We need a four-axis SCARA robot with its controller built in and a soldering head on the end. It's for contract electronics makers who solder leaded parts on boards coming down a conveyor, in cells with no room for a cabinet. It should sell in the middle of the market, about 3,000 a year. Reach is 600 mm, vertical stroke 200 mm, and payload 6 kg including the head. At full reach the shaft should manage 3.5 m/s, and it should come back to the same spot within ±0.05 mm. The tool must turn to face any direction. Operators want to set the iron anywhere from 20 to 40 degrees off upright without the tip moving. The tip should give at least 4 mm and never press with more than 6 N. If the power drops, the tool must not sink onto the board.

The cell's frame gives you four M8 threads on a 150 by 269 mm rectangle and 850 mm of headroom above them. Supply is single phase, 100 to 240 V, and we're allowed 1,200 W. Customers also want two 6 mm air lines, one 4 mm line and a 15-pin signal socket on the outer arm. It works indoors behind guards, so IP20 will do, but it has to pass ISO 10218-1. Keep everything under 32 kg so two people can lift it in. A technician must be able to get at the control and power boards with the robot still bolted down.

We're machine builders: metalwork and bench assembly. We don't make motors or precision gearing, and assembly has to manage with hand tools and a small press.

## Design

**1. What the brief asks of each axis**

Links of 325 and 275 mm give the 600 mm reach. Both main joints turn about upright axes, so gravity loads their bearings and not their motors.

- Shoulder, arm straight: payload and shaft 6.5 kg × 0.6² = 2.3 kg m². The forearm, estimated at 7 kg with its centre 0.45 m out, and arm 1 bring the total to about 3.9.
- Elbow: about 0.7 kg m².
- Speed: 230°/s × 0.6 m + 370°/s × 0.275 m = 4.18 m/s.
- Lift: I add the head again as margin, which makes 8.1 kg with the shaft, or 80 N.

**2. Shoulder and elbow without backlash**

A planetary gearbox with 3 arc minutes of play would let the shaft move 600 mm × 0.00087 = 0.5 mm, ten times the tolerance. I use strain wave units, each with its own crossed roller bearing.

| Joint | Motor, reducer | Rated / peak | Peak torque on the load's inertia |
|---|---|---|---|
| Shoulder | 300 W, 80:1 | 60 / 137 N m | 35 rad/s², full speed in 0.11 s |
| Elbow | 200 W, 50:1 | 25 / 56 N m | 80 rad/s², full speed in 0.08 s |

Both motors run at about 3,100 rpm at full speed. When all axes gather speed at once, the power cap in section 10 lengthens the times in the table. The shoulder bearing carries about 73 N m of tilting moment at rest, and more in motion, since the payload hangs below it. Both are to be confirmed against the supplier's rating.

Urethane buffers meet cast anvils just beyond ±132° and ±150°. At full speed the links and load alone bring about 32 and 14 J; the motors' rotors add to that, and buffers and strikers still have to be worked out for the total.

**3. One shaft that lifts and turns**

A carriage on a rail would have to lift the roll motor too, 0.67 kg with its brake. Instead, a hollow 20 mm ball screw spline passes through two driven nuts, and both motors stay still in the forearm. The feeder's lead and the thin air hoses go down its 14 mm bore.

- **Lift:** 100 W, 32 to 48 teeth, 20 mm lead. It gives 125 N rated and 250 N peak against 80 N.
- **Roll:** 100 W, two belts, 16 to 60 and 20 to 80 teeth, together 15:1. A single stage from 16 teeth would need 240 teeth, a wheel 229 mm across in a forearm 126 mm wide. At the 8 N m peak the second belt pulls 8 / 0.0382 = 209 N, so it is 15 mm wide; the first is 9 mm. Both widths need checking against the belt maker's tables.

The pulley grooves fit the belt teeth without backlash. Slotted plates tension all three belts.

**4. Holding the tool when power drops**

A brake on the lift nut alone isn't enough: the shaft can screw itself down through that nut while the other is free to turn. The load puts 80 N × 0.020 m / 2π = 0.25 N m on each nut, more than I expect from friction. Both motors therefore get spring-applied brakes.

- Lift: 0.25 / 1.5 = 0.17 N m of 0.5.
- Roll: 0.25 / 15 = 0.017 N m of 0.3.

One button releases both. Shoulder and elbow have no brakes; their amplifiers short the windings when the motor rail is cut, as long as the 24 V supply lasts.

**5. A controller without a cabinet**

The shoulder motor fills the front of the pedestal and two boards stand behind it. The 48 V converter with its hood and fan is 95 mm high. Behind the boards it would lengthen a 222 mm base by about that much. It goes into a box above the shoulder, on a neck at the rear, and arm 1 swings through the gap with about 10 mm above it at the tightest place.

Air enters beside the heat sinks and a hood leads it to the fan. An estimated 24 m³/h warms by 90 W / 8 W/K = 11 K. Each motor carries its own amplifier, so only rail, serial line, brake lead, signals, earth and air go to the forearm.

Two contactors in series, one per stop channel, cut the motor rail.

**6. Getting lines past two joints**

The motor shafts occupy both joint axes, so nothing can pass through them. A conduit arches over arm 1 with its ends on those axes. Their distance never changes, so the arch only swivels. Its radius is half of arm 1, 162.5 mm.

**7. An iron that leans about its own tip**

The iron's carrier clamps under an arc whose axis leans 25° and runs through the tip. The iron leans 35° from that axis, so sliding the carrier along the arc changes the lean from 15° to 45° while the tip stays put.

A ball slide gives 6 mm, against a spring of 0.27 N/mm with 4 mm of preload. At 40° of lean, 5 mm of travel would be only 3.8 mm of height, and with 8 mm of preload and 1.5 N of weight the board would feel 0.27 × 13 / cos 40° + 1.5 = 6.1 N, plus what friction adds as the tip slides sideways. The longer travel and softer preload make 6 × cos 40° = 4.6 mm and 0.27 × 10 / cos 40° + 1.5 = 5.0 N before friction. A friction coefficient of 0.2 would already make it (2.7 + 1.5 × cos 40°) / (cos 40° − 0.2 × sin 40°) = 6.04 N. With the iron near upright the tip presses with 0.27 × 4 + 1.5 = 2.6 N at first touch and 4.2 N at the end. Whether 2.6 N heats a joint quickly enough is to be tested.

**8. Making it at 3,000 a year**

- **Base, arm 1, forearm frame, nut support:** die-cast A380, milled only at seats and joints. Arm 1 from solid, with its hub and stops, would start as an 11 kg block of 441 × 126 × 73 mm. Its walls are 4 mm, with crossing ribs against twist because the underside is open.
- **Forearm cover, under cover:** moulded PC-ABS V0.
- **Box, chassis, hood, panels, uprights:** laser-cut sheet, bent where needed; clinch nuts give threads in thin sheet.
- **Belt plates:** 4 mm steel, cut and tapped.
- **Motor flanges, collars, idler shaft and housing:** turned. The large pulleys start as bought toothed bar.
- **Mounting plate:** 15 mm aluminium, plasma-cut, drilled, tapped and reamed.
- **Boards:** one control, one drive power and four amplifier boards in FR4, placed and reflowed.
- **Bought:** motors, reducers, ball screw spline, belts, pinions, converter, contactors, feeder, iron and slide.

**9. Assembly and service**

1. Bolt the base to its plate. Build the shoulder drive on its flange, lower it in, and fit arm 1.
2. Fit elbow drive and spline nut to the forearm frame.
3. Lower roll drive, idler and lift drive, each with its belt already on the pinion.
4. Lower the shaft with its screw nut through the belts, then draw back the plates to tension them.
5. Screw the forearm to arm 1 from below.
6. Fit chassis and box, draw the harness through, and close the covers.
7. Plug up both boards behind the base and slide the rear plate in.
8. Clamp on the head. Its set screw seats in a cone in the shaft, so it returns to the same angle.

For service, twelve screws free the rear plate, which brings both boards out with it. The head's hoses rise close behind the base and must be held aside first.

**10. Check against the brief**

| Target | Verdict |
|---|---|
| Reach 600, stroke 200 mm | Met |
| Payload 6 kg | Shoulder, elbow and lift drives met by calculation; the roll drive under load, the bearings' ratings and motor heating over a real cycle to be tested |
| 3.5 m/s | Met, 4.18 |
| ±0.05 mm | To be tested |
| Tool faces any direction | Met, ±360° |
| Iron 20 to 40°, tip fixed | Met, 15 to 45° |
| Gives 4 mm, at most 6 N | Without friction at the tip, met by calculation: at 40° of lean it gives 4.6 mm and presses with 5.0 N. Friction is to be tested; from a coefficient of about 0.2 the limit is missed, and the spring must be softer or less preloaded. The program must stop the lift before the slide reaches its end |
| No sinking without power | Holding met by calculation, smallest margin about 3; the drop while the brakes close is to be tested |
| Four M8, 150 × 269 mm | Met |
| Headroom 850 mm | Met, about 735 with the head's hoses |
| Under 32 kg | Met, estimated 27.7 with head and plate |
| 100 to 240 V, 1,200 W | Met: the control board caps the axes' combined power to keep the mains draw within 1,200 W. Uncapped, full acceleration would take about 2,100 W for tenths of a second, which at 100 V is about 21 A through a 16 A inlet and slow fuse. How much the cap slows the quickest moves has to be worked out |
| Air lines and 15-pin socket | Met |
| Boards reachable in place | Met, with the head's hoses held aside |
| IP20, ISO 10218-1 | To be tested; for ISO 10218-1 the stop circuits' performance level, the 250 mm/s limit while teaching and the stopping distances must be worked out first |
| Hand tools and a small press | Met: mostly screws; pins, clinch parts and the idler pulley are pressed |
| Middle price | Not costed; parts, tooling and assembly have to be priced before release |

Trade-offs that stay open until the buyer agrees to them:

- With elbow and shoulder both turned far the same way, the forearm can reach the box. The head is also wider than the shaft. The cell's program must bar those positions, which are yet to be mapped.
- The iron's cable hangs outside the shaft, so the program must unwind it after each turn.
- The harness and the lines in the shaft pass through the forearm cover, so reaching the forearm drives is slow, and the conduit must be unclipped first.

design.py (build123d, millimetres) builds the pieces and their assembly, and ends with product, the parts list, where each made piece names the folder of its shop programs. Its other words: bodies: what moves as one, the first standing still; joins: how the copies of a body hold; joints: a tree, each at 0 in the pose drawn; stops: copies that meet at the end of a range; loops: pins that close a linkage; couples: gears, screws, belts and cables; springs: their two ends; cables: drawn only; order: each copy with the way it comes from, and how far; show: about six seconds of the product at work; stands: false if it is held, hung or bolted down; mounted: what a wall, door or bench holds; edge: stands at a table's edge; yearly: how many are made in a year; spec: the ratings, loads, sizes and flows of such a product; drives: what moves each axis; tools: tool points with their payload; unit: two parts of one bought reducer or screw. Part 1 of 5:

FILE: design.py
"""Four-axis SCARA with built-in controller: reach 600, stroke 200, payload 6 kg, with a soldering head."""

import math
from functools import cache

from build123d import *


UPPER_ARM, FOREARM, STROKE = 325, 275, 200
SHOULDER_RANGE, ELBOW_RANGE, ROLL_RANGE, OVERRUN = 132, 150, 360, 2
SHOULDER, ELBOW, LOWERED = 1.5, -103, 26
ARM_Z, FOREARM_Z = 206, 266

# Metric screws: pitch, clearance hole, counterbore, cap head, hexagon key
PITCH = {3: 0.5, 4: 0.7, 5: 0.8, 6: 1, 8: 1.25}
CLEAR = {3: 3.4, 4: 4.5, 5: 5.5, 6: 6.6, 8: 9}
COUNTERBORE = {3: 6.5, 4: 8, 5: 10}
CAP_HEAD = {3: 5.5, 4: 7, 5: 8.5, 6: 10, 8: 13}
HEX_KEY = {3: 2.5, 4: 3, 5: 4, 6: 5, 8: 6}
PAN_HEAD = {3: (5.6, 2.4), 4: (8, 3.1)}
NUT = {3: (5.5, 2.4), 4: (7, 3.2)}
WASHER_T = 0.8  # ISO 7089 M4
CLINCH_HOLE, CLINCH_BODY = {3: 4.2, 4: 5.4}, {3: (6.3, 1.5), 4: (7.9, 2)}
STOCK, LEAD_IN, PILOT_PLAY = 0.6, 0.5, 0.04  # machining stock on castings; chamfer and play of pilots
PIN, PIN_L, PIN_DEPTH, REAM_STOCK = 4, 10, 5.5, 0.2  # the dowels that clock each part on its pilot
PIN_LAND, PIN_PRESS = 0.8, 0.02  # beside a pilot or a round dowel stands a diamond pin, relieved along the line between them


def ring(count, circle, start=0, centre=(0, 0)):
    """Evenly spaced spots on a pitch circle."""
    return [polar(circle / 2, start + k * 360 / count, centre) for k in range(count)]


def polar(radius, angle, centre=(0, 0)):
    return centre[0] + radius * math.cos(math.radians(angle)), centre[1] + radius * math.sin(math.radians(angle))


def both_sides(*spots):
    return [(x, side * y) for x, y in spots for side in (1, -1)]


# Mounting plate: origin on the shoulder axis, in its top face
MOUNT_T, MOUNT_HALF, MOUNT_NEAR, MOUNT_FAR, MOUNT_CORNER = 15, 178, -115, 192, 12
MOUNT_HOLES, MOUNT_SINK, MOUNT_ROW = [(x, y) for x in (-75, 75) for y in (-96, 173)], 18, (-100, -75, 75, 100, 125, 150, 175)

# Base: origin on the shoulder axis, at the table
BASE_REAR, BASE_HALF, BASE_CORNER, BASE_WALL, BASE_DRAFT = -156, 65, 10, 3.5, 0.55
FOOT_FRONT, FOOT_HALF, FOOT_T, FOOT_CORNER = 40, 86, 8, 7
BOLT_FRONT, BOLT_SQUARE = 24, 150
FOOT_BOLTS = both_sides((BOLT_FRONT, BOLT_SQUARE / 2), (BOLT_FRONT - BOLT_SQUARE, BOLT_SQUARE / 2))
MOUNT_THREADS = [(x, y) for x in (BOLT_FRONT, BOLT_FRONT - BOLT_SQUARE) for y in MOUNT_ROW]
FOOT_DOWELS, DOWEL, DOWEL_L, DOWEL_PROUD = both_sides((5, BOLT_SQUARE / 2)), 6, 16, 5
WAIST_FRONT, BREAST_Z, DECK_FRONT, DECK_Z, DECK_T = 26, 150, 66, 190, 8.5
STEP_X, STEP_Z, NECK_X = -82, 198, -85
SHELF_FRONT, SHELF_HALF, SHELF_UNDER, SHELF_Z, SHELF_BLEND = -98, 80, 266, 292, 4
SHELF_SCREWS = both_sides((-107, 60), (-147, 60))
NECK_WINDOW = [(-148, -32, 5), (-124, -32, 5), (-110, -17, 5), (-110, 17, 5), (-124, 32, 5), (-148, 32, 5)]  # harness way
REAR_SCREW_Y, REAR_BASE_ROWS, REAR_BOX_ROWS = 60.5, (22, 72, 122, 172), (320, 384)
DIMPLES, DIMPLE_D, ORIGIN_MARK = [(-78, 22), (-78, 84), (-78, 146), (-138, 178)], 7, (0, 178)  # the mark is on the other flank

# Hard stops: just beyond each end of the range, a urethane buffer on a cast striker under the link meets a cast anvil.
# Half the anvil's angle; the buffer's inner and outer radius, thickness and height; how far the striker hangs, how thick its seats and webs are, and where the webs stand
SHOULDER_STOP = dict(limit=SHOULDER_RANGE, anvil=15, inner=71, outer=93, buffer=18, height=12, drop=14, seat=5.5, web=4, webs=[73, 86.5])  # 32 J in 4 degrees, at 13 kN
ELBOW_STOP = dict(limit=ELBOW_RANGE, anvil=5.5, inner=54, outer=98, buffer=12, height=8, drop=9, seat=7, web=7, webs=[66, 86])  # 14 J in 2 degrees, at 12 kN
STOP_DRAFT, STOP_FILLET = 2, 2
ANVIL_FRONT, ANVIL_REAR, ANVIL_TOP, ANVIL_WALL = -68.5, -116, 204, 6  # the shoulder's, a hollow hump between the flange and the neck
TRACK_REAR, TRACK_MOUTH, TRACK_END = -95, 55, 24  # the step falls back for the striker
STRIKER_TIE, ANVIL_RIBS = (50, 102), (68, 88)  # arm 1's ribs behind its striker and under its anvil, from the joints' axes
ANVIL_CORES = [(57, 65, 2.4), (71, 85, 3.2), (91, 96, 4.5)]  # the hollows in that anvil: from, to, half width

# Strain wave units, hat type 25 and 20: origin on the circular spline's face
J1_GEAR = dict(ratio=80, spline=85, outer=110, height=37, teeth=63, seal=66, fix_m=4, fix=ring(16, 77, 11.25), out_m=4, out=ring(12, 102), fix_pin=ring(1, 77), out_pin=ring(1, 102, 15))
J2_GEAR = dict(ratio=50, spline=70, outer=90, height=33, teeth=51, seal=53, fix_m=3, fix=ring(16, 62, 11.25), out_m=5, out=ring(8, 80, 22.5), fix_pin=ring(1, 62), out_pin=ring(1, 80))
GEAR_PILOT, OUTPUT_SEAL, CORD, GROOVE_DEPTH, WAVE_HUB_END = 48, 53, 1.5, 1.15, 16.5
SMALL_SEAL, SEAL_RECESS = 50, 53.8  # round the motors' pilots and under the arm's caps

# Servo motors: origin on the flange face, body along +z, amplifier toward +x
FRAME_60 = dict(side=60, flange=8, pilot=50, m=5, screws=ring(4, 70, 45), shaft=14, journal=17, key=5, rotor=30)
FRAME_40 = dict(side=40, flange=5, pilot=30, m=4, screws=ring(2, 46, 135), shaft=8, journal=8, key=0, rotor=19)
J1_MOTOR = dict(FRAME_60, length=116, reach=30, amplifier=56)
J2_MOTOR = dict(FRAME_60, length=100, reach=30, amplifier=52)
J3_MOTOR = dict(FRAME_40, length=92, reach=40, amplifier=46)
J4_MOTOR = dict(FRAME_40, length=122, reach=25, amplifier=46, brake=30)  # sold with a holding brake between its stator and its encoder
MOTOR_DISC_D, MOTOR_DISC_T, MOTOR_DISC_Z, MOTOR_DISC_GAP = 28, 4, 4, 0.1  # that brake's disc
BRAKE_SOCKET_W, BRAKE_SOCKET_H, BRAKE_SOCKET_Y = 9, 5, -5  # the keyed socket for its coil
ENCODER_H, LUG_H, SHAFT_FLAT, MOTOR_PILOT_H = 16, 4, 0.5, 3

# Motor flanges: origin on the face that seats on the casting
FLANGE_WEB, FLANGE_RECESS = 14, 3
J1_FLANGE_D, J1_FLANGE_T, J1_SPIGOT, J1_HUB_D, J1_SPLINE_Z, J1_WELL = 134, 13, 108, 98, 19, 92
J1_FLANGE_SCREWS, J1_FLANGE_PIN, J1_SPIGOT_PLAY = ring(8, 120, 22.5), ring(1, 120, 180), 0.1
J2_FLANGE_D, J2_SPIGOT, J2_FLANGE_SCREWS, J2_FLANGE_PIN = 114, 94, ring(8, 103, 22.5), ring(1, 103, 180)
SPIGOT_H = 3

# Arm 1: origin on the shoulder axis, at its underside
ARM_H, ARM_ROOT, ARM_TIP, ARM_WALL, ARM_RIB, ARM_DRAFT = 50, 55, 52, 4, 2.4, 1.2
HUB_R, HUB_SHOULDER, HUB_TOP_R = 63, 36, 58
ARM_J1_SEAT = DECK_Z + J1_SPLINE_Z + J1_GEAR["height"] - ARM_Z
ARM_J2_SEAT, ARM_J2_WELL, ARM_J2_RECESS = ARM_H - 2, 41, 94
ARM_RIB_CROSSINGS, ARM_RIB_ANGLE, POCKET_R = (122, 208), 56, 1.7
CAP_D, CAP_T, CAP_SCREWS, CAP_SEAT_D = 70, 2, ring(6, 62), 71
J1_CAP_SEAT, J2_CAP_SEAT = ARM_H - CAP_T, ARM_J2_WELL + STOCK

# Forearm: origin on the elbow axis, at the frame's underside
NOSE_R, TAIL_R, TAIL_X, TAIL_Y, WAIST_X, WAIST_HALF, WAIST_R = 55, 42, -26, 21, 130, 63, 600
FRAME_H, FRAME_WALL, FRAME_DRAFT = 46, 4, 1.2
J2_SEAT = ARM_Z + ARM_J2_SEAT + J2_GEAR["height"] - FOREARM_Z
QUILL = (FOREARM, 0)
FRAME_RIB, REAR_RIB_Z, NOSE_RIB_Z, CROSS_RIB_XS = 3, 20, 15, (80, 217)  # each as high as the belts allow
REAR_RIB_ANGLES, NOSE_RIB_ANGLES = (22.5, 67.5, 112.5, 157.5), (35, 68, 100, 133)
COVER_WALL, LEDGE, COVER_LEAN, TAIL_LEAN, ROOF_Z = 3, 2.5, 4, 11, 194
ROOF = [  # x, height, half width of the flat top, fall of the shoulder in degrees, radius between the two
    (-80, ROOF_Z, 37, 45, 6), (60, ROOF_Z, 37, 45, 6), (112, ROOF_Z, 37, 52, 6), (137, 186, 37, 55, 6), (175, 161, 36, 52, 7), (211, 136, 35, 45, 10),
    (248, 112, 31, 37, 22), (275, 103, 24, 36, 42), (300, 91, 19, 41, 40), (318, 70, 16, 45, 32), (336, 42, 15, 47, 28)]
TOWER_Z, TOWER_D, TOWER_STEP_Z, TOWER_BORE = 132, 49, 122, 42.5
NOTCH_X, NOTCH_Y = 216, 40
GATE_X, GATE_W = 138, 6  # the cover's gate, under the rim of one flank
COVER_SCREWS = both_sides((230, 48.5))
ROOF_SCREWS = both_sides((104, 26.5), (-34, 24))
WINDOW = [(-30, -14), (-17, -27.5), (91, -27.5), (101, -17.5), (101, 17.5), (91, 27.5), (-17, 27.5), (-30, 14)]

# Ball screw spline 20 x 20 and its nuts; heights in the forearm
SHAFT_D, SHAFT_BORE, SHAFT_L, LEAD, SHAFT_TOP, SHAFT_FREE = 20, 14, 395, 20, 283, 30
SHAFT_END = SHAFT_TOP - SHAFT_L
TOOL_FLAT, TOOL_FLAT_L, TOOL_FLAT_TURN, TOOL_SEAT_Z, TOOL_SEAT_D, TOOL_SEAT_DEPTH = 1, 10, 90, 10, 4, 1.5  # the flat and the cone that a tool's set screw seats in
NUT_BODY, NUT_FLANGE, NUT_FLANGE_T, NUT_RING_H, NUT_SLEEVE, NUT_SCREWS = 48, 64, 6, 21, 38, ring(6, 56, 30)
SPLINE_NUT_L, SPLINE_NUT_TOP, SPLINE_PULLEY_SCREWS = 59, 21, ring(4, 30, 45)
SCREW_NUT_L, SCREW_NUT_Z, SCREW_PULLEY_SCREWS = 47, 48, ring(4, 31, 45)
COLLAR_D, COLLAR_H, COLLAR_SCREW_X, SLIT, CUSHION_H = 40, 12, 14, 1.5, 4
COLLAR_HOLES, COLLAR_TURN = both_sides((0, 15)), 105
SUPPORT_Z, SUPPORT_BRIM, SUPPORT_BRIM_T, SUPPORT_SEAT, SUPPORT_H, SUPPORT_GATE = 36, 50, 5, 22, 29, (-20, 14)
SUPPORT_SCREWS, SUPPORT_PINS = both_sides(polar(45.5, 35), polar(45.5, 100)), both_sides(polar(45.5, 68))
UNDER_COVER_D, UNDER_COVER_H, UNDER_COVER_WALL, UNDER_COVER_SCREWS = 90, 36, 2, ring(3, 81)

# Belt drives, 3 mm pitch: teeth of the driven wheel, the driver and the belt, width, height of the middle
BELT_PITCH, PITCH_LINE, FLANK_ANGLE = 3, 0.38, 15
TOOTH, GROOVE = dict(depth=1.17, radius=0.85), dict(depth=1.22, radius=0.86)  # HTD 3M, and its groove without backlash
LIFT_BELT = dict(big=48, small=32, teeth=140, width=9, z=42, centres=149.8, angle=169.6)
ROLL_BELT = dict(big=80, small=20, teeth=117, width=15, z=26.5, centres=96.2, angle=188.4)
FIRST_BELT = dict(big=60, small=16, teeth=95, width=9, z=11.5, centres=82.8, angle=188.4)
LIFT_MOTOR_AT = polar(LIFT_BELT["centres"], LIFT_BELT["angle"], QUILL)
IDLER_AT = polar(ROLL_BELT["centres"], ROLL_BELT["angle"], QUILL)
ROLL_MOTOR_AT = polar(FIRST_BELT["centres"], FIRST_BELT["angle"], IDLER_AT)
LIFT_PULLEY = dict(teeth=LIFT_BELT["big"], skirt=2, height=12, recess=39, screws=SCREW_PULLEY_SCREWS)
ROLL_PULLEY = dict(teeth=ROLL_BELT["big"], skirt=4, height=14, recess=64, screws=SPLINE_PULLEY_SCREWS)
PULLEY_WEB, PULLEY_BORE, IDLER_PULLEY_H, ROLL_MOTOR_TURN, BELT_LEAD_IN = 6, 21, 11, -8, 1
RIM_T, HUB_WALL, HUB_L, BELT_PLAY, SET_SCREWS = 1.2, 4, 7.5, 1.3, {0: SHAFT_FLAT, 90: 0}  # bought pulleys; one screw on the flat, one on the round
PLATE_T, SLOT_TRAVEL, POST_D = 4, 6, 8
LIFT_POSTS, LIFT_POST_Z = [(80, 46), (80, 9), (163, 47)], 57
ROLL_POSTS, ROLL_POST_Z = [(70, -8), (70, -46), (141, -48)], 27
IDLER_POSTS, IDLER_POST_Z = [(159, -48.5), (193, -47.5), (193, 46)], 49
BRAKE_SCREWS, BRAKE_SPACER, BRAKE_EAR_T, BRAKE_D, BRAKE_H = [polar(27, a) for a in (55, 180, 280)], 23, 3, 42, 24
IDLER_FOOT, IDLER_KNURL_D, IDLER_SEAT_D, IDLER_COLLAR_D, IDLER_BEARING_Z, IDLER_TOP, IDLER_PRESS = 6, 8, 10, 15, 52, 83, 0.02
IDLER_REST_D, IDLER_REST_GAP, CLIP_SPACER = 30, 0.7, 3  # the idler stands on its rest until the bearings are on; the spacer lifts one circlip over the other
BEARING_BORE, BEARING_D, BEARING_W, BEARING_GAP = 12, 24, 6, 12  # 6901
HOUSING_D, HOUSING_FLANGE, HOUSING_TOP, HOUSING_SCREWS = 30, 48, 80, ring(3, 39, 30)

# User panel and conduit
PANEL_T, PANEL_HALF, PANEL_REAR, PANEL_FRONT, PANEL_FLANGE, PANEL_SCREW_DROP = 1.5, 35, -41, 110, 16, 10.5
PANEL_Z = ROOF_Z - COVER_WALL
HAND_SOCKET_X, BUTTON_AT, SMALL_AIR_AT, LARGE_AIR_AT = 44, (70, 10), (70, -11), both_sides((90, 12))
UPRIGHT_T, UPRIGHT_W, UPRIGHT_TOE, PANEL_EARTH = 2, 54, 55, (60, -9)
CONDUIT_D, CONDUIT_ROOT, CONDUIT_BORE, CONDUIT_PITCH, CONDUIT_LEG = 35, 31.5, 29, 6, 41
GLAND_THREAD, GLAND_BORE, GLAND_FLATS, GLAND_NUT_D, GLAND_H, GLAND_FLOOR = 32, 27, 44, 48, 33, 14  # M32 x 1.5
TIE_RIBS, BUNDLE, REDUCER_ANGLE = (22, 50), (-29, 0, 11.5), 136

# Upper box: origin on the shoulder axis, at the table
BOX_FRONT, BOX_HALF, BOX_CORNER, BOX_BOTTOM, BOX_T = 68, 74, 14, 271, 1.2
BOX_TOP = FOREARM_Z + PANEL_Z
SLOPE_X, SLOPE_ANGLE, TOP_T = -80, 32, 1.5
EAVES_Z = BOX_TOP - (SLOPE_X - BASE_REAR) * math.tan(math.radians(SLOPE_ANGLE))
VENT, VENT_PITCH, VENT_FRONT, VENT_ROWS = 5, 10, 35, ((441, 12), (431, 13))
FRONT_VENTS = [(k * VENT_PITCH, z) for z, _ in VENT_ROWS for k in range(-4, 5)]
SLOPE_VENTS_AT = (0, 46)
LIP_REAR, LIP_FRONT, LIP_W = -56, 29, 21
TOP_SCREWS, TOP_FRONT_SCREWS = both_sides((21, 60), (-48, 60)), both_sides((47, 40))
LAMP_AT, LAMP_THREAD = (-45, 36), 16
BOX_SIDE_SCREW, BOX_FRONT_SCREW_Z = (-129, 304), 282
CHASSIS_T, CHASSIS_STEP_X, CHASSIS_WALL_HALF, CHASSIS_LIP_HALF, CHASSIS_EARTH = 2, -92, 52, 45, (-130, 46)
CHASSIS_FLOOR = BOX_BOTTOM + CHASSIS_T
CONVERTER_X, CONVERTER_L, CONVERTER_W, CONVERTER_PLATE, FIN_PITCH = -16, 130, 112, 4, 11
CONVERTER_SCREWS = both_sides((CONVERTER_L / 2 - 6, CONVERTER_W / 2 - 6), (6 - CONVERTER_L / 2, CONVERTER_W / 2 - 6))
CONVERTER_TERMINALS = both_sides((-57, 18))
# The converter's air: in through the floor beside its heat sinks, up under a hood, through the fan on the hood and out of the vents; about the converter
AIR_INLET, AIR_INLETS = 8, both_sides(*[((k - 4.5) * FIN_PITCH, 60.5) for k in range(10)])
HOOD_T, HOOD_REAR, HOOD_FRONT, HOOD_POST, HOOD_PLAY, GROMMET_HOLE = 1, -71, 67, 65, 0.5, 12
FAN_AT, FAN_SIDE, FAN_T, FAN_BORE, FAN_HUB, FAN_SCREWS = (-14, 0), 60, 25, 57, 31, both_sides((25, 25), (-25, 25))
HOOD_Z = CONVERTER_PLATE + HOOD_POST + HOOD_T
RESISTOR_Z, RESISTOR_FOOT, RESISTOR_STUDS = 412, 2.5, [(-38, 0), (38, 0)]
CONTACTORS_AT, CONTACTOR_H, CONTACTOR_FOOT, CONTACTOR_STUDS, CONTACTOR_POLES = [(-24, 364), (24, 364)], 40, 4, both_sides((0, 26)), both_sides((0, 11))

# Rear plate, seen from behind: across and height; each socket with its turn, window and screw spacing
REAR_T, REAR_HALF, REAR_BOTTOM = 1.5, 65, 3
DSUB_15, DSUB_25 = dict(window=(27, 11.4), screws=33.3, pins=15), dict(window=(41, 11.4), screws=47, pins=25)  # IEC 60807-3, shells A and B
INLET, TERMINAL = dict(window=(32.5, 25), screws=42), dict(window=(48, 13), screws=58)  # IEC 60320 C20
FLANGE_HOLE, FLANGE_T, DSUB_T = 3.2, 2.5, 1
DATA_PORT, FIELDBUS = dict(window=(17, 17), screws=27), dict(window=(30, 16), screws=40)
REAR_SOCKETS = {
    "Mains inlet": (INLET, (26, 44), 0), "Fieldbus cover": (FIELDBUS, (-34, 50), 90), "Stop circuit socket": (DSUB_25, (-10, 106), 90),
    "Input socket": (TERMINAL, (14, 106), 90), "Output socket": (TERMINAL, (38, 106), 90),
    "Ethernet socket": (DATA_PORT, (32, 160), 90), "USB socket": (DATA_PORT, (9, 160), 90)}
REAR_LARGE_AIR, REAR_SMALL_AIR, REAR_EARTHS = [(-38, 88), (-38, 113)], (-38, 137), [(x, 14) for x in (2, -14, -27)]
PENDANT_AT, PENDANT_THREAD, PENDANT_DEPTH, PENDANT_WAY = (-20, 312), 20, 7, 12  # its lead slides out with the plate, through a gap in shelf and chassis
INLET_AT = REAR_SOCKETS["Mains inlet"][1]
KEEPER_T, KEEPER_W, KEEPER_REACH, KEEPER_FOOT, KEEPER_LEG, KEEPER_LIP, KEEPER_SCREWS = 2, 36, 33, -42, -26, 12, both_sides((-36, 10))  # about the inlet
INLET_DEPTH, INLET_TAB, MAINS_PLUG_H, CORD_OUTLET = 24, 8, 30, (34, 0, 20)  # the angled C19 plug of the cord that comes with the robot

# Boards: origin in the middle
BOARD_T, BOARD_HOLE, BOARD_CORNER = 1.6, 3.2, 2
MAIN_BOARD_W, MAIN_BOARD_H, MAIN_BOARD_Z, BOARD_STANDOFF, BOARD_GAP = 104, 166, 95, 50, 8
MAIN_BOARD_HOLES = both_sides((MAIN_BOARD_W / 2 - 5, MAIN_BOARD_H / 2 - 5), (5 - MAIN_BOARD_W / 2, MAIN_BOARD_H / 2 - 5))
AMPLIFIER_W, AMPLIFIER_H, AMPLIFIER_HOLES = 46, 86, both_sides((0, 26))
AMPLIFIER_PLUGS = dict(power=(13, 36), windings=(-13, 35.3), encoder=(13, -35), serial=(-13, -34))
POWER_PLUGS = dict(mains_in=(-32, -47), mains_out=(-26, -72), rail=(-19, 62), contactors=(-24, 20), shoulder=(30, 12), forearm=(24, 40), resistor=(24, 62), logic=(38, -48))
CONTROL_PLUGS = dict(power=(-24, -48), serial=(26, -24), hand=(-22, 50), brake=(4, 44), lamp=(22, 44), pendant=(-27, 68), contactors=(-38, -42), fan=(-42, 50))
PLUG_H, PLUG_PEGS, PLUG_PEG_D, FUSE_AT, FUSE_PEG_D = 12, {4: (5.3, -4.8), 6: (8.2, -4.8), 8: (11, -4.8)}, 1.8, (-24, 42), 2.4
POWER_PLUG_TURNS, AMPLIFIER_PLUG_TURNS = dict(rail=180, contactors=0, shoulder=0, forearm=0), dict(power=180, windings=90)
PLUG_POLES = dict(rail=8, contactors=6, shoulder=4, forearm=4, power=6, windings=4)  # Molex Mega-Fit; on one board, only leads that may change places have the same plug

# Soldering head: origin at the end of the shaft
CLAMP_HALF, CLAMP_REAR, CLAMP_FRONT, CLAMP_H, CLAMP_SCREW_Y = 18, 24, -18, 26, 16
HEAD_DROP, HEAD_PLATE_T, HEAD_PLATE_FRONT, HOSE_WAY = 25, 6, -19, SHAFT_BORE + 2  # the plate hangs so low that all on it turns under the forearm
CLAMP_PLATE_SCREWS, CLAMP_PINS, FEEDER_SCREWS = [(-12.5, -12.5), (12.5, -12.5)], [(-13.5, -3), (13.5, -3)], [(-43, -12), (-26, -12)]
FEEDER_AT, FEEDER_W, FEEDER_D, FEEDER_BOTTOM, FEEDER_TOP, FEEDER_LID, FEEDER_LUG = (-14, -46), 68, 52, -70, 28, 14, 6
LID_SCREWS, LATCH_X, WIRE_WAY, WIRE_GUIDE = [(FEEDER_AT[0] + x, FEEDER_AT[1] + 10) for x in (-20, 20)], -22, (-54, 9), 8
REEL_AT, SPINDLE_D, SPINDLE_L, CONE_D, CONE_T, CONE_GAP = (-114, -48), 8, 98, 40, 10, 68
COUPLING_AT, COUPLING_H, REGULATOR_AT, REGULATOR_H, FITTING_THREAD, FITTING_STUD = (68, 58), 90, (96, 42), 100, 12, 13
ARC_FACE_Y, ARC_SCREWS = 12, [(x, -HEAD_DROP - HEAD_PLATE_T / 2) for x in (38, 52)]
# The arc's axis leans back and runs through the iron's tip, which stays put while the iron is set from 15 to 45 degrees off upright.
IRON_TIP, ARC_TILT, ARC_RISE, IRON_LEAN, IRON_SET = (71, -11, -120), 25, 118, 35, -64
ARC_RADIUS, ARC_W, ARC_T, ARC_BEND, ARC_SLOT, ARC_TAIL = 70, 14, 3, 4, (-78, 10), -54
CARRIER_HALF, LOCK_SCREWS = 11, [polar(ARC_RADIUS, a) for a in (-11, 0)]

# The iron's sprung slide: origin on its back, y up
SLIDE_SCREWS = [(0, 0), (0, 20)]
SLIDE_HALF, SLIDE_T, SLIDE_LOW, SLIDE_END, TABLE_L, TABLE_Z, FLOAT = 14, 6, -19, 4, 28, 17, 6
SPRING = dict(wire=0.5, outer=6, active_coils=12, free_length=26, fitted_length=22)  # with the iron's weight, 2.6 to 5 N at the tip
SPRING_Z, TABLE_TOP, IRON_AT = 12.5, SLIDE_LOW + TABLE_L, (0, SLIDE_LOW + TABLE_L / 2)
SLIDE_HIGH = TABLE_TOP + SPRING["fitted_length"]
IRON_L, IRON_AXIS, IRON_FLANGE_T, IRON_SCREWS = 85, 9, 4, [(-11, 0), (11, 0)]
NEEDLE_AT, NEEDLE_L, NEEDLE_BACK, NEEDLE_ARM_T = (-27, -14), 66, 14, 2
NEEDLE_LEAN = math.degrees(math.atan2(NEEDLE_AT[0] + 1, IRON_L - 2 + NEEDLE_AT[1]))  # it aims at the tip's side


# Sketch and feature helpers
UP = (Align.CENTER, Align.CENTER, Align.MIN)
CUT = Mode.SUBTRACT


def rounded(corners):
    """A polygon through (x, y) or (x, y, radius)."""
    points, path = [Vector(*c[:2]) for c in corners], []
    for k, (corner, p) in enumerate(zip(corners, points)):
        a, b = (points[k - 1] - p).normalized(), (points[(k + 1) % len(points)] - p).normalized()
        radius, half = corner[2] if len(corner) > 2 else 0, math.radians(a.get_angle(b)) / 2
        path.append((p + a * radius / math.tan(half), p + (a + b).normalized() * radius * (1 / math.sin(half) - 1), p + b * radius / math.tan(half)) if radius else (p,))
    return closed(path)


def closed(path):
    """A face from corners (one point) and arcs (three points), joined by lines."""
    edges = []
    for here, after in zip(path, path[1:] + path[:1]):
        if len(here) == 3:
            edges.append(Edge.make_three_point_arc(*here))
        if (Vector(here[-1]) - Vector(after[0])).length > 1e-6:
            edges.append(Edge.make_line(here[-1], after[0]))
    face = Face(Wire(edges))
    return face if face.normal_at().Z > 0 else Face(Wire([e.reversed() for e in edges[::-1]]))


def hull(*circles):
    """A taut outline round circles (x, y, radius), which are listed anticlockwise."""
    normals = [math.degrees(math.atan2(b[1] - a[1], b[0] - a[0]) - math.acos((a[2] - b[2]) / math.dist(a[:2], b[:2]))) for a, b in zip(circles, circles[1:] + circles[:1])]
    return closed([[polar(c[2], normals[k - 1] + f * ((normals[k] - normals[k - 1]) % 360), c) for f in (0, 0.5, 1)] for k, c in enumerate(circles)])


def around(*circles):
    """The taut outline round any circles (x, y, radius)."""
    outmost = [max(circles, key=lambda c: c[0] * x + c[1] * y + c[2]) for x, y in ring(180, 2, 1)]
    return hull(*[c for k, c in enumerate(outmost) if c != outmost[k - 1]])


def bent(line, t, radius):
    """The section of sheet that lies to the left of a line; a third number is that corner's own inner radius."""
    points, near, far = [Vector(*p[:2]) for p in line], [], []
    ways = [(b - a).normalized() for a, b in zip(points, points[1:])]
    for p, corner, a, b in zip(points, line, ways[:1] + ways, ways + ways[-1:]):
        q = p + Vector(-a.Y - b.Y, a.X + b.X) * (t / (1 + a.dot(b)))
        inner, turn = corner[2] if len(corner) > 2 else radius, a.cross(b).Z
        near.append((p.X, p.Y, (inner + t * (turn > 0)) * (abs(turn) > 1e-6)))
        far.append((q.X, q.Y, (inner + t * (turn < 0)) * (abs(turn) > 1e-6)))
    return rounded(near + far[::-1])


def turned(*profile, at=(0, 0), mode=Mode.ADD):
    """Revolves (radius, z) corners about an upright axis."""
    revolve(Pos(*at) * (Plane.XZ * rounded(profile)), Axis((*at, 0), (0, 0, 1)), mode=mode)


def prism(face, low, high, plane=Plane.XY, taper=0, mode=Mode.ADD):
    """Extrudes a face from one level of a plane to another."""
    extrude(plane.offset(low) * face, abs(high - low), dir=plane.z_dir * math.copysign(1, high - low), taper=taper, mode=mode)


def block(x0, x1, y0, y1, z0, z1, mode=Mode.ADD):
    with Locations(((x0 + x1) / 2, (y0 + y1) / 2, (z0 + z1) / 2)):
        Box(abs(x1 - x0), abs(y1 - y0), abs(z1 - z0), mode=mode)


def oblong(x0, x1, y0, y1, radius=0):
    return rounded([(x0, y0, radius), (x1, y0, radius), (x1, y1, radius), (x0, y1, radius)])


def hexagon(across_flats):
    return rounded(ring(6, across_flats / math.cos(math.pi / 6)))


def pillars(spots, d, low, high, plane=Plane.XY, mode=Mode.ADD):
    with Locations(*[plane.location * Pos(x, y, min(low, high)) for x, y in spots]):
        Cylinder(d / 2, abs(high - low), align=UP, mode=mode)


def holes(spots, d, low, high, plane=Plane.XY):
    pillars(spots, d, low, high, plane, CUT)


def bosses(spots, d, root, tip, draft=1.2, plane=Plane.XY, mode=Mode.ADD):
    """Drafted bosses, d across at the tip."""
    with Locations(*[plane.location * Pos(x, y, root) * Rot(180 * (tip < root), 0, 0) for x, y in spots]):
        Cone(d / 2 + abs(tip - root) * math.tan(math.radians(draft)), d / 2, abs(tip - root), align=UP, mode=mode)


def drilled_depth(m, depth):
    return depth + math.copysign(2 * PITCH[m], depth)


def blind_threads(spots, m, face, depth, plane=Plane.XY):
    """Tapped holes from a face, depth signed, with the core hole beyond the thread."""
    holes(spots, m, face, face + depth, plane)
    holes(spots, m - PITCH[m], face, face + drilled_depth(m, depth), plane)


def dowel_holes(spots, face, way):
    """Blind and reamed, with the drilled hole beyond."""
    holes(spots, PIN, face, face + way * PIN_DEPTH)
    holes(spots, PIN - REAM_STOCK, face, face + way * (PIN_DEPTH + LEAD_IN))


def pilot_bore(d, mouth, end, at=(0, 0)):
    """A bore with its lead-in at the mouth."""
    way = math.copysign(LEAD_IN, end - mouth)
    turned((0, mouth), (d / 2 + LEAD_IN, mouth), (d / 2, mouth + way), (d / 2, end), (0, end), at=at, mode=CUT)


def seal_recess(face, way, at=(0, 0)):
    holes([at], SEAL_RECESS, face, face + way * GROOVE_DEPTH)


def slots(spots, w, travel, turn, low, high):
    for spot in spots:
        prism(hull(*[(*polar(way * travel / 2, turn, spot), w / 2) for way in (1, -1)]), low, high, mode=CUT)


def moved(spots, centre, turn=0):
    return [polar(math.hypot(x, y), math.degrees(math.atan2(y, x)) + turn, centre) for x, y in spots]


ORIGIN = [(0, 0)]
REAR_FACE = Plane((BASE_REAR, 0, 0), x_dir=(0, -1, 0), z_dir=(-1, 0, 0))
REAR_BASE_SCREWS = [(side * REAR_SCREW_Y, z) for z in REAR_BASE_ROWS for side in (1, -1)]
REAR_BOX_SCREWS = [(side * REAR_SCREW_Y, z) for z in REAR_BOX_ROWS for side in (1, -1)]


# Hard stops
def seat_turn(stop):
    """The draft of anvil and striker leaves a third of a degree between the end of the range and the first touch."""
    return 180 - stop["limit"] - stop["anvil"]


def striker_plan(stop):
    """The seats of both buffers, and the webs that prop them against each other."""
    turn, face, back = seat_turn(stop), -stop["buffer"], -stop["buffer"] - stop["seat"]
    with BuildSketch() as plan:
        add(Rot(0, 0, turn) * rounded([(stop["inner"], face, 1), (stop["inner"], back, stop["seat"] - 3), (stop["outer"], back, stop["seat"] - 2), (stop["outer"], face, 1)]))
        mirror(about=Plane.XZ)
        for x in stop["webs"]:
            half = x * math.tan(math.radians(turn)) + (face + back) / 2 / math.cos(math.radians(turn))
            add(oblong(x - stop["web"] / 2, x + stop["web"] / 2, -half, half))
        offset(amount=STOP_FILLET)
        offset(amount=-STOP_FILLET)
    return plan.face()


def anvil_half(stop, x):
    return abs(x) * math.tan(math.radians(stop["anvil"]))


def mirrored(*corners):
    """An outline from the corners of its +y half."""
    return rounded([*corners, *[(x, -y, *radius) for x, y, *radius in corners[::-1]]])


def deck_anvil_plan(inset):
    front, side = ANVIL_FRONT - inset, anvil_half(SHOULDER_STOP, TRACK_REAR) - inset
    return mirrored((front, anvil_half(SHOULDER_STOP, front) - inset, 1.5), (TRACK_REAR, side), (ANVIL_REAR, side + 0.5))


def track_plan(grow):
    """The low part of the deck, behind its milled face."""
    return mirrored((ANVIL_FRONT + 2, FOOT_HALF), (STEP_X - 0.5 - grow, FOOT_HALF), (STEP_X - 0.5 - grow, TRACK_MOUTH + grow / 5), (TRACK_REAR - grow, TRACK_END + grow / 5))


# Base
def pendant_way(rear):
    return oblong(rear, NECK_WINDOW[0][0] + 4, -PENDANT_AT[0] - PENDANT_WAY / 2, -PENDANT_AT[0] + PENDANT_WAY / 2)


def neck_plan(inset):
    """A wedge, whose flanks let arm 1 swing back until its buffers are spent."""
    tip, half = NECK_X - inset * math.sqrt(2), BASE_HALF - inset
    return rounded([(BASE_REAR - 5, -half), (tip - half, -half, 8), (tip, 0, 36 - inset), (tip - half, half, 8), (BASE_REAR - 5, half)])


def pedestal_profile(inset, low, high):
    return rounded([(BASE_REAR - 5, low), (WAIST_FRONT - inset - (FOOT_T - low) * (DECK_FRONT - WAIST_FRONT) / (BREAST_Z - FOOT_T), low), (DECK_FRONT - inset, BREAST_Z, 60 - inset),
                    (DECK_FRONT - inset, high), (BASE_REAR - 5, high)])


@cache
def deck_anvil():
    with BuildPart() as anvil:
        prism(deck_anvil_plan(0), DECK_Z, ARM_Z, taper=STOP_DRAFT)
        extrude(Plane.XZ * oblong(BASE_REAR, 0, BREAST_Z, ANVIL_TOP + 0.3), BASE_HALF, both=True, taper=BASE_DRAFT, mode=Mode.INTERSECT)
    return anvil.part


@cache
def base_outside():
    with BuildPart() as pedestal:
        extrude(Plane.XZ * pedestal_profile(-0.7, 5, STEP_Z + 0.7), BASE_HALF, both=True, taper=BASE_DRAFT)
        fillet([e for e in pedestal.edges() if abs(e.center().Y) > BASE_HALF - 1 and e.center().X > WAIST_FRONT], BASE_CORNER)
    with BuildPart() as foot:
        extrude(Plane.XZ * oblong(BASE_REAR - 5, FOOT_FRONT + 1, -1.15, FOOT_T + 1.15), FOOT_HALF, both=True, taper=BASE_DRAFT)
        fillet([e for e in foot.edges() if abs(e.center().Y) > FOOT_HALF - 1 and e.center().X > FOOT_FRONT - 1], FOOT_CORNER)
    with BuildPart() as shelf:
        extrude(Plane.XZ * oblong(BASE_REAR - 5, SHELF_FRONT + 0.8, SHELF_UNDER - 0.8, SHELF_Z + 2), SHELF_HALF, both=True, taper=BASE_DRAFT)
        fillet([e for e in shelf.edges() if abs(e.center().Y) > SHELF_HALF - 1 and e.center().X > BASE_REAR], SHELF_BLEND)
    with BuildPart() as outside:
        add([pedestal.part, foot.part, shelf.part, deck_anvil()])
        prism(neck_plan(0), STEP_Z - 10, SHELF_UNDER + 2)
        bosses(DIMPLES, DIMPLE_D, BASE_HALF + 1, BASE_HALF - 1, 25, Plane.XZ, CUT)
        bosses([ORIGIN_MARK], DIMPLE_D / 2, -BASE_HALF - 1, 1 - BASE_HALF, 25, Plane.XZ, CUT)
    return outside.part


@cache
def base_room():
    """What the rear slide forms: the room for motor and boards, the neck and the rear face."""
    start, half = BASE_REAR - 2, BASE_HALF - BASE_WALL
    with BuildPart() as main:
        extrude(Plane.XZ * pedestal_profile(3.5, 0, STEP_Z), BASE_HALF, both=True)
        prism(oblong(-half, half, 2, DECK_Z - DECK_T + 1, 3), start, DECK_FRONT, Plane.YZ, BASE_DRAFT, Mode.INTERSECT)
    with BuildPart() as neck:
        prism(neck_plan(4.5), BREAST_Z, SHELF_Z)
        prism(oblong(1 - half, half - 1, BREAST_Z + 10, SHELF_UNDER, 4), start, STEP_X, Plane.YZ, BASE_DRAFT, Mode.INTERSECT)
    with BuildPart() as step:
        prism(oblong(0.5 - half, half - 0.5, BREAST_Z + 20, STEP_Z - 4, 4), start, STEP_X, Plane.YZ, BASE_DRAFT)
        prism(track_plan(5), BREAST_Z, STEP_Z, mode=CUT)
    with BuildPart() as anvil:
        prism(deck_anvil_plan(ANVIL_WALL), BREAST_Z, ANVIL_TOP)
        prism(oblong(-half, half, BREAST_Z + 10, ANVIL_TOP - 4.5), ANVIL_REAR, ANVIL_FRONT, Plane.YZ, 1, Mode.INTERSECT)
    with BuildPart() as room:
        add([main.part, neck.part, step.part, anvil.part])
        bosses(REAR_BASE_SCREWS, 7, BASE_REAR - DECK_FRONT, 3, BASE_DRAFT, REAR_FACE, CUT)  # ribs, which end as the rear plate's bosses
        block(BASE_REAR - 40, BASE_REAR - STOCK, -FOOT_HALF - 10, FOOT_HALF + 10, -10, SHELF_Z + 10)
    return room.part


@cache
def base_tray():
    """What the upper slide forms: the shelf's hollow, the harness window and the gap for the pendant's lead."""
    with BuildPart() as tray:
        prism(oblong(BASE_REAR + 4.5, SHELF_FRONT - 4.5, 5 - SHELF_HALF, SHELF_HALF - 5, 5), SHELF_Z + 1, SHELF_UNDER + 5, taper=2)
        for x, y in SHELF_SCREWS:  # bosses, each run into its wall
            wall = min((BASE_REAR, SHELF_FRONT), key=lambda end: abs(end - x))
            prism(hull((x, y, 4.9), (wall, y, 4)), SHELF_UNDER, SHELF_Z + 2, taper=1.2, mode=CUT)
        prism(rounded(NECK_WINDOW), SHELF_UNDER + 6, SHELF_UNDER - 2, taper=3)
        prism(pendant_way(BASE_REAR - 3), SHELF_Z + 1, SHELF_UNDER - 2, taper=1.5)
        block(BASE_REAR - STOCK, SHELF_FRONT + 8, -FOOT_HALF - 10, FOOT_HALF + 10, SHELF_Z + STOCK, SHELF_Z + 40)
    return tray.part


@cache
def base_deck():
    """What the front slide forms: the deck with its anvil, and the mouth for the motor."""
    with BuildPart() as deck:
        prism(rounded([(STEP_X, DECK_Z + STOCK), (DECK_FRONT + 10, DECK_Z + STOCK), (DECK_FRONT + 10, SHELF_Z + 40), (STEP_X - 5, SHELF_Z + 40)]), -FOOT_HALF, FOOT_HALF, Plane.XZ)
        prism(track_plan(0), ARM_Z, DECK_Z, taper=STOP_DRAFT)
        prism(track_plan(0), ARM_Z, SHELF_Z + 40)
        add(deck_anvil(), mode=CUT)
        bosses(ORIGIN, J1_SPIGOT - 2, DECK_Z + 1, DECK_Z - DECK_T - 2, 2)
    return deck.part


@cache
def base_casting():
    with BuildPart() as casting:
        add(base_outside())
        for slide in (base_room(), base_tray(), base_deck()):
            add(slide, mode=CUT)
    return casting.part


def make_base():
    with BuildPart() as base:
        add(base_casting())
        block(BASE_REAR - 5, DECK_FRONT, -FOOT_HALF, FOOT_HALF, -5, 0, CUT)
        block(BASE_REAR - 5, BASE_REAR, -FOOT_HALF, FOOT_HALF, 0, SHELF_Z + 5, CUT)
        block(BASE_REAR, STEP_X, -FOOT_HALF, FOOT_HALF, SHELF_Z, SHELF_Z + 5, CUT)
        block(ANVIL_FRONT + 0.5, DECK_FRONT + 5, -FOOT_HALF, FOOT_HALF, DECK_Z, DECK_Z + 5, CUT)
        for side in (1, -1):
            block(BASE_REAR, FOOT_FRONT + 5, side * (BASE_HALF + 1), side * FOOT_HALF, FOOT_T, FOOT_T + 5, CUT)
        holes(FOOT_BOLTS, CLEAR[8], 0, FOOT_T)
        holes(FOOT_DOWELS, DOWEL, 0, FOOT_T)
        pilot_bore(J1_SPIGOT, DECK_Z, DECK_Z - DECK_T - 2)
        holes(J1_FLANGE_SCREWS, 5, DECK_Z, DECK_Z - 12)
        holes(J1_FLANGE_PIN, PIN, DECK_Z, DECK_Z - 12)
        blind_threads(SHELF_SCREWS, 5, SHELF_Z, -12)
        blind_threads(REAR_BASE_SCREWS, 4, 0, -10, REAR_FACE)
    return base.part


# Arm 1
ELBOW_AT = (UPPER_ARM, 0)


def arm_plan(inset):
    return hull((0, 0, ARM_ROOT - inset), (UPPER_ARM, 0, ARM_TIP - inset))


@cache
def arm_outside():
    with BuildPart() as outside:
        prism(arm_plan(-0.5), 0, ARM_H, taper=ARM_DRAFT)
        fillet(outside.edges().group_by(Axis.Z)[-1], 3)
        turned((0, 0), (HUB_R, 0), (HUB_R - 1, HUB_SHOULDER, 10), (HUB_TOP_R, ARM_H, 1.5), (0, ARM_H))
        bosses(ORIGIN, 2 * HUB_TOP_R - 4, ARM_H + 1, ARM_H - 1, 5, mode=CUT)
        bosses(ORIGIN, CAP_D, ARM_H + 1, J1_CAP_SEAT + STOCK, 5, mode=CUT)
        bosses(J1_GEAR["out"], COUNTERBORE[4] - 1, ARM_H, ARM_H - 3.5, 5, mode=CUT)
        bosses([ELBOW_AT], ARM_J2_RECESS - 1, ARM_H + 1, ARM_J2_SEAT + STOCK, 5, mode=CUT)
        prism(striker_plan(SHOULDER_STOP), 0, -SHOULDER_STOP["drop"], taper=STOP_DRAFT)
        anvil = mirrored(*[(UPPER_ARM - r, anvil_half(ELBOW_STOP, r), 1.5) for r in (ELBOW_STOP["inner"] - 1, ELBOW_STOP["outer"] + 1)])
        prism(anvil, ARM_H, ARM_H + ELBOW_STOP["drop"], taper=STOP_DRAFT)
    return outside.part


@cache
def arm_room():
    """The ribbed underside and the wells of both joints."""
    with BuildSketch() as pockets:
        add(arm_plan(ARM_WALL - 0.5))
        with Locations(*ORIGIN):
            Circle(HUB_R - 3.2, mode=CUT)
        with Locations(ELBOW_AT):
            Circle(ARM_TIP - 2.2, mode=CUT)
        for x in ARM_RIB_CROSSINGS:
            for side in (1, -1):
                add(Pos(x, 0) * Rot(0, 0, side * ARM_RIB_ANGLE) * oblong(-80, 80, -ARM_RIB / 2, ARM_RIB / 2), mode=CUT)
        add(striker_plan(SHOULDER_STOP), mode=CUT)
        seat = SHOULDER_STOP["buffer"] + SHOULDER_STOP["seat"] / 2
        for side in (1, -1):
            add(Rot(0, 0, side * seat_turn(SHOULDER_STOP)) * hull(*[(r, -side * seat, ARM_WALL / 2) for r in STRIKER_TIE]), mode=CUT)
        for x in (UPPER_ARM - r for r in ANVIL_RIBS):
            half = (x - ARM_RIB_CROSSINGS[1]) * math.tan(math.radians(ARM_RIB_ANGLE))
            add(oblong(x - ARM_RIB / 2, x + ARM_RIB / 2, -half, half), mode=CUT)
        offset(amount=-POCKET_R, kind=Kind.INTERSECTION)
        offset(amount=POCKET_R)
    with BuildPart() as room:
        for pocket in pockets.faces():
            prism(Face(pocket.outer_wire()), 0, ARM_H - ARM_WALL, taper=ARM_DRAFT)
        fillet(room.edges().group_by(Axis.Z)[-1], 0.6)
        for near, far, half in ANVIL_CORES:
            prism(oblong(UPPER_ARM - far, UPPER_ARM - near, -half, half, POCKET_R), ARM_H - ARM_WALL - 1, ARM_H + ELBOW_STOP["drop"] - ARM_WALL, taper=3)
        turned((0, 0), (HUB_R - 5.4, 0), (J1_GEAR["outer"] / 2 + 1.5, ARM_J1_SEAT - STOCK, 0.8), (0, ARM_J1_SEAT - STOCK))
        turned((0, 0), (ARM_TIP - 4.5, 0), (ARM_TIP - 6, ARM_J2_WELL, 1), (0, ARM_J2_WELL), at=ELBOW_AT)
        bosses(ORIGIN + [ELBOW_AT], GEAR_PILOT - 2, ARM_J1_SEAT - 2, ARM_H, 2)
    return room.part


@cache
def arm_casting():
    with BuildPart() as casting:
        add(arm_outside())
        add(arm_room(), mode=CUT)
    return casting.part


def make_arm():
    with BuildPart() as arm:
        add(arm_casting())
        holes(ORIGIN, J1_GEAR["outer"] + 2, ARM_J1_SEAT - 2, ARM_J1_SEAT)
        holes([ELBOW_AT], ARM_J2_RECESS, ARM_J2_SEAT, ARM_H)
        holes(ORIGIN, CAP_SEAT_D, J1_CAP_SEAT, ARM_H)
        holes([ELBOW_AT], CAP_SEAT_D, ARM_J2_WELL, J2_CAP_SEAT)
        seal_recess(J1_CAP_SEAT, -1)
        seal_recess(J2_CAP_SEAT, 1, ELBOW_AT)
        pilot_bore(GEAR_PILOT, ARM_J1_SEAT, ARM_H)
        pilot_bore(GEAR_PILOT, ARM_J2_SEAT, ARM_J2_WELL, ELBOW_AT)
        holes(J1_GEAR["out"], CLEAR[4], ARM_J1_SEAT, ARM_H)
        holes(J1_GEAR["out"], COUNTERBORE[4], ARM_H - 4, ARM_H)
        holes(moved(J2_GEAR["out"], ELBOW_AT), CLEAR[5], ARM_J2_WELL, ARM_H)
        holes(CAP_SCREWS + moved(CAP_SCREWS, ELBOW_AT), 3, ARM_J1_SEAT, ARM_H)
        dowel_holes(J1_GEAR["out_pin"], ARM_J1_SEAT, 1)
        holes(moved(J2_GEAR["out_pin"], ELBOW_AT), PIN, ARM_J2_WELL, ARM_H)
    return arm.part

# Forearm frame
def forearm_plan(inset, forward=0):
    waist = WAIST_HALF - WAIST_R
    return hull((TAIL_X + forward, -TAIL_Y, TAIL_R - inset), (WAIST_X, -waist, WAIST_R - inset), (*QUILL, NOSE_R - inset), (WAIST_X, waist, WAIST_R - inset),
                (TAIL_X + forward, TAIL_Y, TAIL_R - inset))


FRAME_POSTS = [(LIFT_POSTS, LIFT_POST_Z), (ROLL_POSTS, ROLL_POST_Z), (IDLER_POSTS, IDLER_POST_Z), (moved(SUPPORT_SCREWS, QUILL), SUPPORT_Z), (COVER_SCREWS, FRAME_H)]
DOWEL_POSTS, SPLINE_BOSS_H = (moved(SUPPORT_PINS, QUILL), SUPPORT_Z), NOSE_RIB_Z + 0.5


def frame_ribs():
    """Each rib's ends: they tie both bosses to the walls and brace the floor between them"""
    root, nose, (rear, front) = J2_SPIGOT / 2, NUT_BODY / 2, CROSS_RIB_XS
    ribs = [(polar(root, a), polar(4 * root, a)) for a in REAR_RIB_ANGLES[1:]] + [(polar(nose, a, QUILL), polar(4 * nose, a, QUILL)) for a in NOSE_RIB_ANGLES]
    ribs += [((FOREARM - nose, 0), (front, NOSE_R - 2 * FRAME_WALL))]
    ribs += [((a[0], -a[1]), (b[0], -b[1])) for a, b in ribs]
    ribs += zip(both_sides(polar(root, REAR_RIB_ANGLES[0])), (LIFT_POSTS[0], (rear, 2 * FRAME_WALL - WAIST_HALF)))  # each through a post
    return ribs + [both_sides((rear, WAIST_HALF)), both_sides((front, WAIST_HALF)), ((root, 0), (rear, 0))]


@cache
def frame_outside():
    with BuildPart() as outside:
        prism(forearm_plan(0), FRAME_H, 0, taper=FRAME_DRAFT)
        fillet(outside.edges().group_by(Axis.Z)[0], 3)
        bosses([QUILL], UNDER_COVER_D + 2, 0, -STOCK, 10)
        prism(striker_plan(ELBOW_STOP), 0, -ELBOW_STOP["drop"], taper=STOP_DRAFT)
    return outside.part


def frame_room():
    """The tub above the ribs, and the pockets between them."""
    with BuildSketch() as pockets:
        add(forearm_plan(FRAME_WALL + 0.8))
        Circle(J2_SPIGOT / 2 + 2, mode=CUT)
        with Locations(QUILL):
            Circle(NUT_BODY / 2 + 2, mode=CUT)
        for a, b in frame_ribs():
            add(hull((*a, FRAME_RIB / 2), (*b, FRAME_RIB / 2)), mode=CUT)
        offset(amount=-POCKET_R, kind=Kind.INTERSECTION)
        offset(amount=POCKET_R)
    with BuildPart() as room:
        prism(forearm_plan(FRAME_WALL), FRAME_H, NOSE_RIB_Z, taper=FRAME_DRAFT)
        block(TAIL_X - TAIL_R, WAIST_X, -WAIST_HALF, WAIST_HALF, 0, REAR_RIB_Z, CUT)
        for pocket in pockets.faces():
            prism(pocket, REAR_RIB_Z, FRAME_WALL, taper=FRAME_DRAFT)
        fillet(room.edges().group_by(Axis.Z)[0], 1)
    return room.part


@cache
def frame_casting():
    with BuildPart() as casting:
        add(frame_outside())
        add(frame_room(), mode=CUT)
        bosses(ORIGIN, J2_SPIGOT + 8, 2, J2_SEAT + STOCK, 1.5)
        bosses(J2_FLANGE_SCREWS + J2_FLANGE_PIN, 10, 2, J2_SEAT + STOCK, 1.5)
        bosses([IDLER_AT], IDLER_REST_D, 2, IDLER_FOOT - IDLER_REST_GAP, 10)
        bosses([QUILL], NUT_BODY + 7, 2, SPLINE_BOSS_H, 3)
        bosses(moved(NUT_SCREWS, QUILL), POST_D, 2, SPLINE_BOSS_H, 3)
        bosses(moved(UNDER_COVER_SCREWS, QUILL), 8, 2, 8, 3)
        for spots, top in (*FRAME_POSTS, DOWEL_POSTS):
            bosses(spots, POST_D, 2, top + STOCK, 0.8)
        for spots, top in (*FRAME_POSTS, DOWEL_POSTS):  # each post near a wall is tied to it
            for x, y in spots:
                wall = forearm_plan(FRAME_WALL - 2).outer_wire().closest_points(Vertex(x, y, 0))[0]
                if (gap := math.dist((x, y), (wall.X, wall.Y))) < 16:
                    half, high = POST_D / 2 - 0.4 if gap < POST_D + 1.5 else 1.5, min(top, FRAME_H) - 3
                    tie = rounded([(-half - 0.6, 2), (half + 0.6, 2), (half - 0.1, high), (0.1 - half, high)])
                    prism(tie, 0, gap - 0.4, Plane(Pos(x, y) * Rot(0, 0, math.degrees(math.atan2(wall.Y - y, wall.X - x))) * Plane.YZ.location))
        relief = oblong(GATE_X - GATE_W, GATE_X + GATE_W, WAIST_HALF - 2 * FRAME_WALL, WAIST_HALF - LEDGE, 1)  # room for the scar of the cover's gate
        prism(relief, FRAME_H, FRAME_H - 1.5, taper=5, mode=CUT)
        bosses(J2_FLANGE_SCREWS + J2_FLANGE_PIN, 3, J2_SEAT + 1, J2_SEAT - 12, 1.5, mode=CUT)
        bosses(ORIGIN, J2_SPIGOT - 2.2, J2_SEAT + 1, -1, 1.5, mode=CUT)
        bosses([QUILL], NUT_BODY - 2, SPLINE_BOSS_H + 1, -1, 2, mode=CUT)
    return casting.part


def make_frame():
    with BuildPart() as frame:
        add(frame_casting())
        holes([QUILL], 2 * NOSE_R, -2, 0)
        holes(ORIGIN, J2_FLANGE_D + 1, J2_SEAT, J2_SEAT + 2)
        pilot_bore(J2_SPIGOT, J2_SEAT, 0)
        pilot_bore(NUT_BODY, 0, SPLINE_BOSS_H, QUILL)
        blind_threads(J2_FLANGE_SCREWS, 5, J2_SEAT, -13)
        for spots, top in FRAME_POSTS:
            holes(spots, POST_D + 0.5, top, top + 2)
            blind_threads(spots, 4, top, -10)
        holes(DOWEL_POSTS[0], POST_D + 0.5, SUPPORT_Z, SUPPORT_Z + 2)
        dowel_holes(*DOWEL_POSTS, -1)
        dowel_holes(J2_FLANGE_PIN, J2_SEAT, -1)
        holes(moved(NUT_SCREWS, QUILL), 4, 0, SPLINE_BOSS_H)
        holes(moved(UNDER_COVER_SCREWS, QUILL), 3, 0, 8)
    return frame.part


# Screw nut support
@cache
def support_outside():
    with BuildPart() as outside:
        turned((0, -STOCK), (SUPPORT_BRIM, -STOCK), (SUPPORT_BRIM - 0.3, SUPPORT_BRIM_T, 1), (39, SUPPORT_BRIM_T, 1.5), (37.7, SUPPORT_H, 2), (0, SUPPORT_H))
    return outside.part


@cache
def support_room():
    with BuildPart() as room:
        turned((0, -STOCK), (35, -STOCK), (34, SUPPORT_SEAT - STOCK, 1), (NUT_BODY / 2 - STOCK, SUPPORT_SEAT - STOCK), (NUT_BODY / 2 - 1, SUPPORT_H), (0, SUPPORT_H))
        with BuildPart():  # the lift belt's way out
            add(support_outside())
            prism(rounded([(-SUPPORT_BRIM, -STOCK), (SUPPORT_GATE[0] + 0.7, -STOCK), (*SUPPORT_GATE, 1), (-SUPPORT_BRIM, SUPPORT_GATE[1])]), -SUPPORT_BRIM, SUPPORT_BRIM, Plane.XZ, mode=Mode.INTERSECT)
    return room.part


def make_nut_support():
    with BuildPart() as support:
        add(support_outside())
        add(support_room(), mode=CUT)
        holes(ORIGIN, 2 * SUPPORT_BRIM + 2, -2, 0)
        holes(ORIGIN, NUT_FLANGE + 1, 0, SUPPORT_SEAT)
        pilot_bore(NUT_BODY, SUPPORT_SEAT, SUPPORT_H)
        holes(NUT_SCREWS, 4, SUPPORT_SEAT, SUPPORT_H)
        holes(SUPPORT_SCREWS, CLEAR[4], 0, SUPPORT_BRIM_T)
        holes(SUPPORT_PINS, PIN, 0, SUPPORT_BRIM_T)
    return support.part


# Forearm cover
def roof_row(x):
    """The roof's sizes at x, on curves through the rows that never overshoot them."""
    rates = [[(v - u) / (b[0] - a[0]) for u, v in zip(a, b)] for a, b in zip(ROOF, ROOF[1:])]
    slopes = [rates[0], *([2 * p * q / (p + q) if p * q > 0 else 0 for p, q in zip(a, b)] for a, b in zip(rates, rates[1:])), rates[-1]]
    k = min(max(sum(row[0] <= x for row in ROOF) - 1, 0), len(ROOF) - 2)
    h = ROOF[k + 1][0] - ROOF[k][0]
    t = (x - ROOF[k][0]) / h
    return [(1 + 2 * t) * (1 - t) ** 2 * a + t * (1 - t) ** 2 * h * p + t * t * (3 - 2 * t) * b + t * t * (t - 1) * h * q for a, b, p, q in zip(ROOF[k], ROOF[k + 1], slopes[k], slopes[k + 1])][1:]


def roof_section(x, wall):
    top, half, fall, radius = roof_row(x)
    slope, pitch = (roof_row(x + 0.01)[0] - top) / 0.01, math.tan(math.radians(fall))
    drop = wall * math.hypot(1, slope)
    top, half = top - drop, half - (wall * math.hypot(1, slope, pitch) - drop) / pitch
    eaves = top - (WAIST_HALF + 3 - half) * pitch
    return Plane.YZ.offset(x) * rounded([(-WAIST_HALF - 3, -40), (WAIST_HALF + 3, -40), (WAIST_HALF + 3, eaves), (half, top, radius - wall), (-half, top, radius - wall), (-WAIST_HALF - 3, eaves)])


def cover_body(wall):
    """The cover's outside, or with a wall the room within it."""
    with BuildPart() as roof:
        loft([roof_section(row[0], wall) for row in ROOF[:3]], ruled=True)
        loft([roof_section(x, wall) for x in range(ROOF[2][0], ROOF[-1][0] + 1, 8)])
    with BuildPart() as body:
        loft([Pos(0, 0, FRAME_H) * forearm_plan(LEDGE + wall), Pos(0, 0, ROOF_Z + 5) * forearm_plan(LEDGE + COVER_LEAN + wall, TAIL_LEAN)], ruled=True)
        add(roof.part, mode=Mode.INTERSECT)
        if wall:
            turned((0, 70), (TOWER_BORE / 2 + 3.6, 70), (TOWER_BORE / 2, TOWER_Z), (0, TOWER_Z), at=QUILL)
        else:
            r = TOWER_D / 2
            turned((0, 70), (r + 3.2, 70), (r + 1, TOWER_STEP_Z), (r + 0.3, TOWER_STEP_Z), (r, TOWER_Z, 0.8), (0, TOWER_Z), at=QUILL)
        fillet([e for e in body.edges() if e.geom_type == GeomType.BSPLINE and math.dist(QUILL, (e.center().X, e.center().Y)) < TOWER_D / 2 + 4], 5 + wall)
        for side in (1, -1):  # notches down to the screws
            x, y = NOTCH_X - wall, NOTCH_Y - wall
            notch = rounded([(x, side * 75), (x, side * y, 3 + wall), (NOTCH_X + 24, side * (y + 2), 30 + wall), (NOTCH_X + 75, side * (y + 20)), (NOTCH_X + 75, side * 75)])
            prism(notch, FRAME_H + COVER_WALL - wall, ROOF_Z, taper=-1.5, mode=CUT)
    return body.part


@cache
def cover_outside():
    return cover_body(0)


@cache
def cover_room():
    with BuildPart() as room:
        add(cover_body(COVER_WALL))
        prism(rounded([(*p, 2) for p in WINDOW]), PANEL_Z - 1, ROOF_Z + 1, taper=1)
        for spots, m, z in ((ROOF_SCREWS, 3, PANEL_Z), (COVER_SCREWS, 4, FRAME_H)):
            pillars(spots, CLEAR[m], z - 0.5, z + COVER_WALL + 0.5)
    return room.part


def make_forearm_cover():
    with BuildPart() as cover:
        add(cover_outside())
        add(cover_room(), mode=CUT)
    return cover.part


# Under cover, hanging from z = 0
def under_cover_profile(wall):
    return [(36.5 - wall, -13 + wall / 2, 4 - wall), (22.5 - wall, -22 + wall / 2, 2 + wall), (22 - wall, wall - UNDER_COVER_H, 3 - wall), (0, wall - UNDER_COVER_H)]
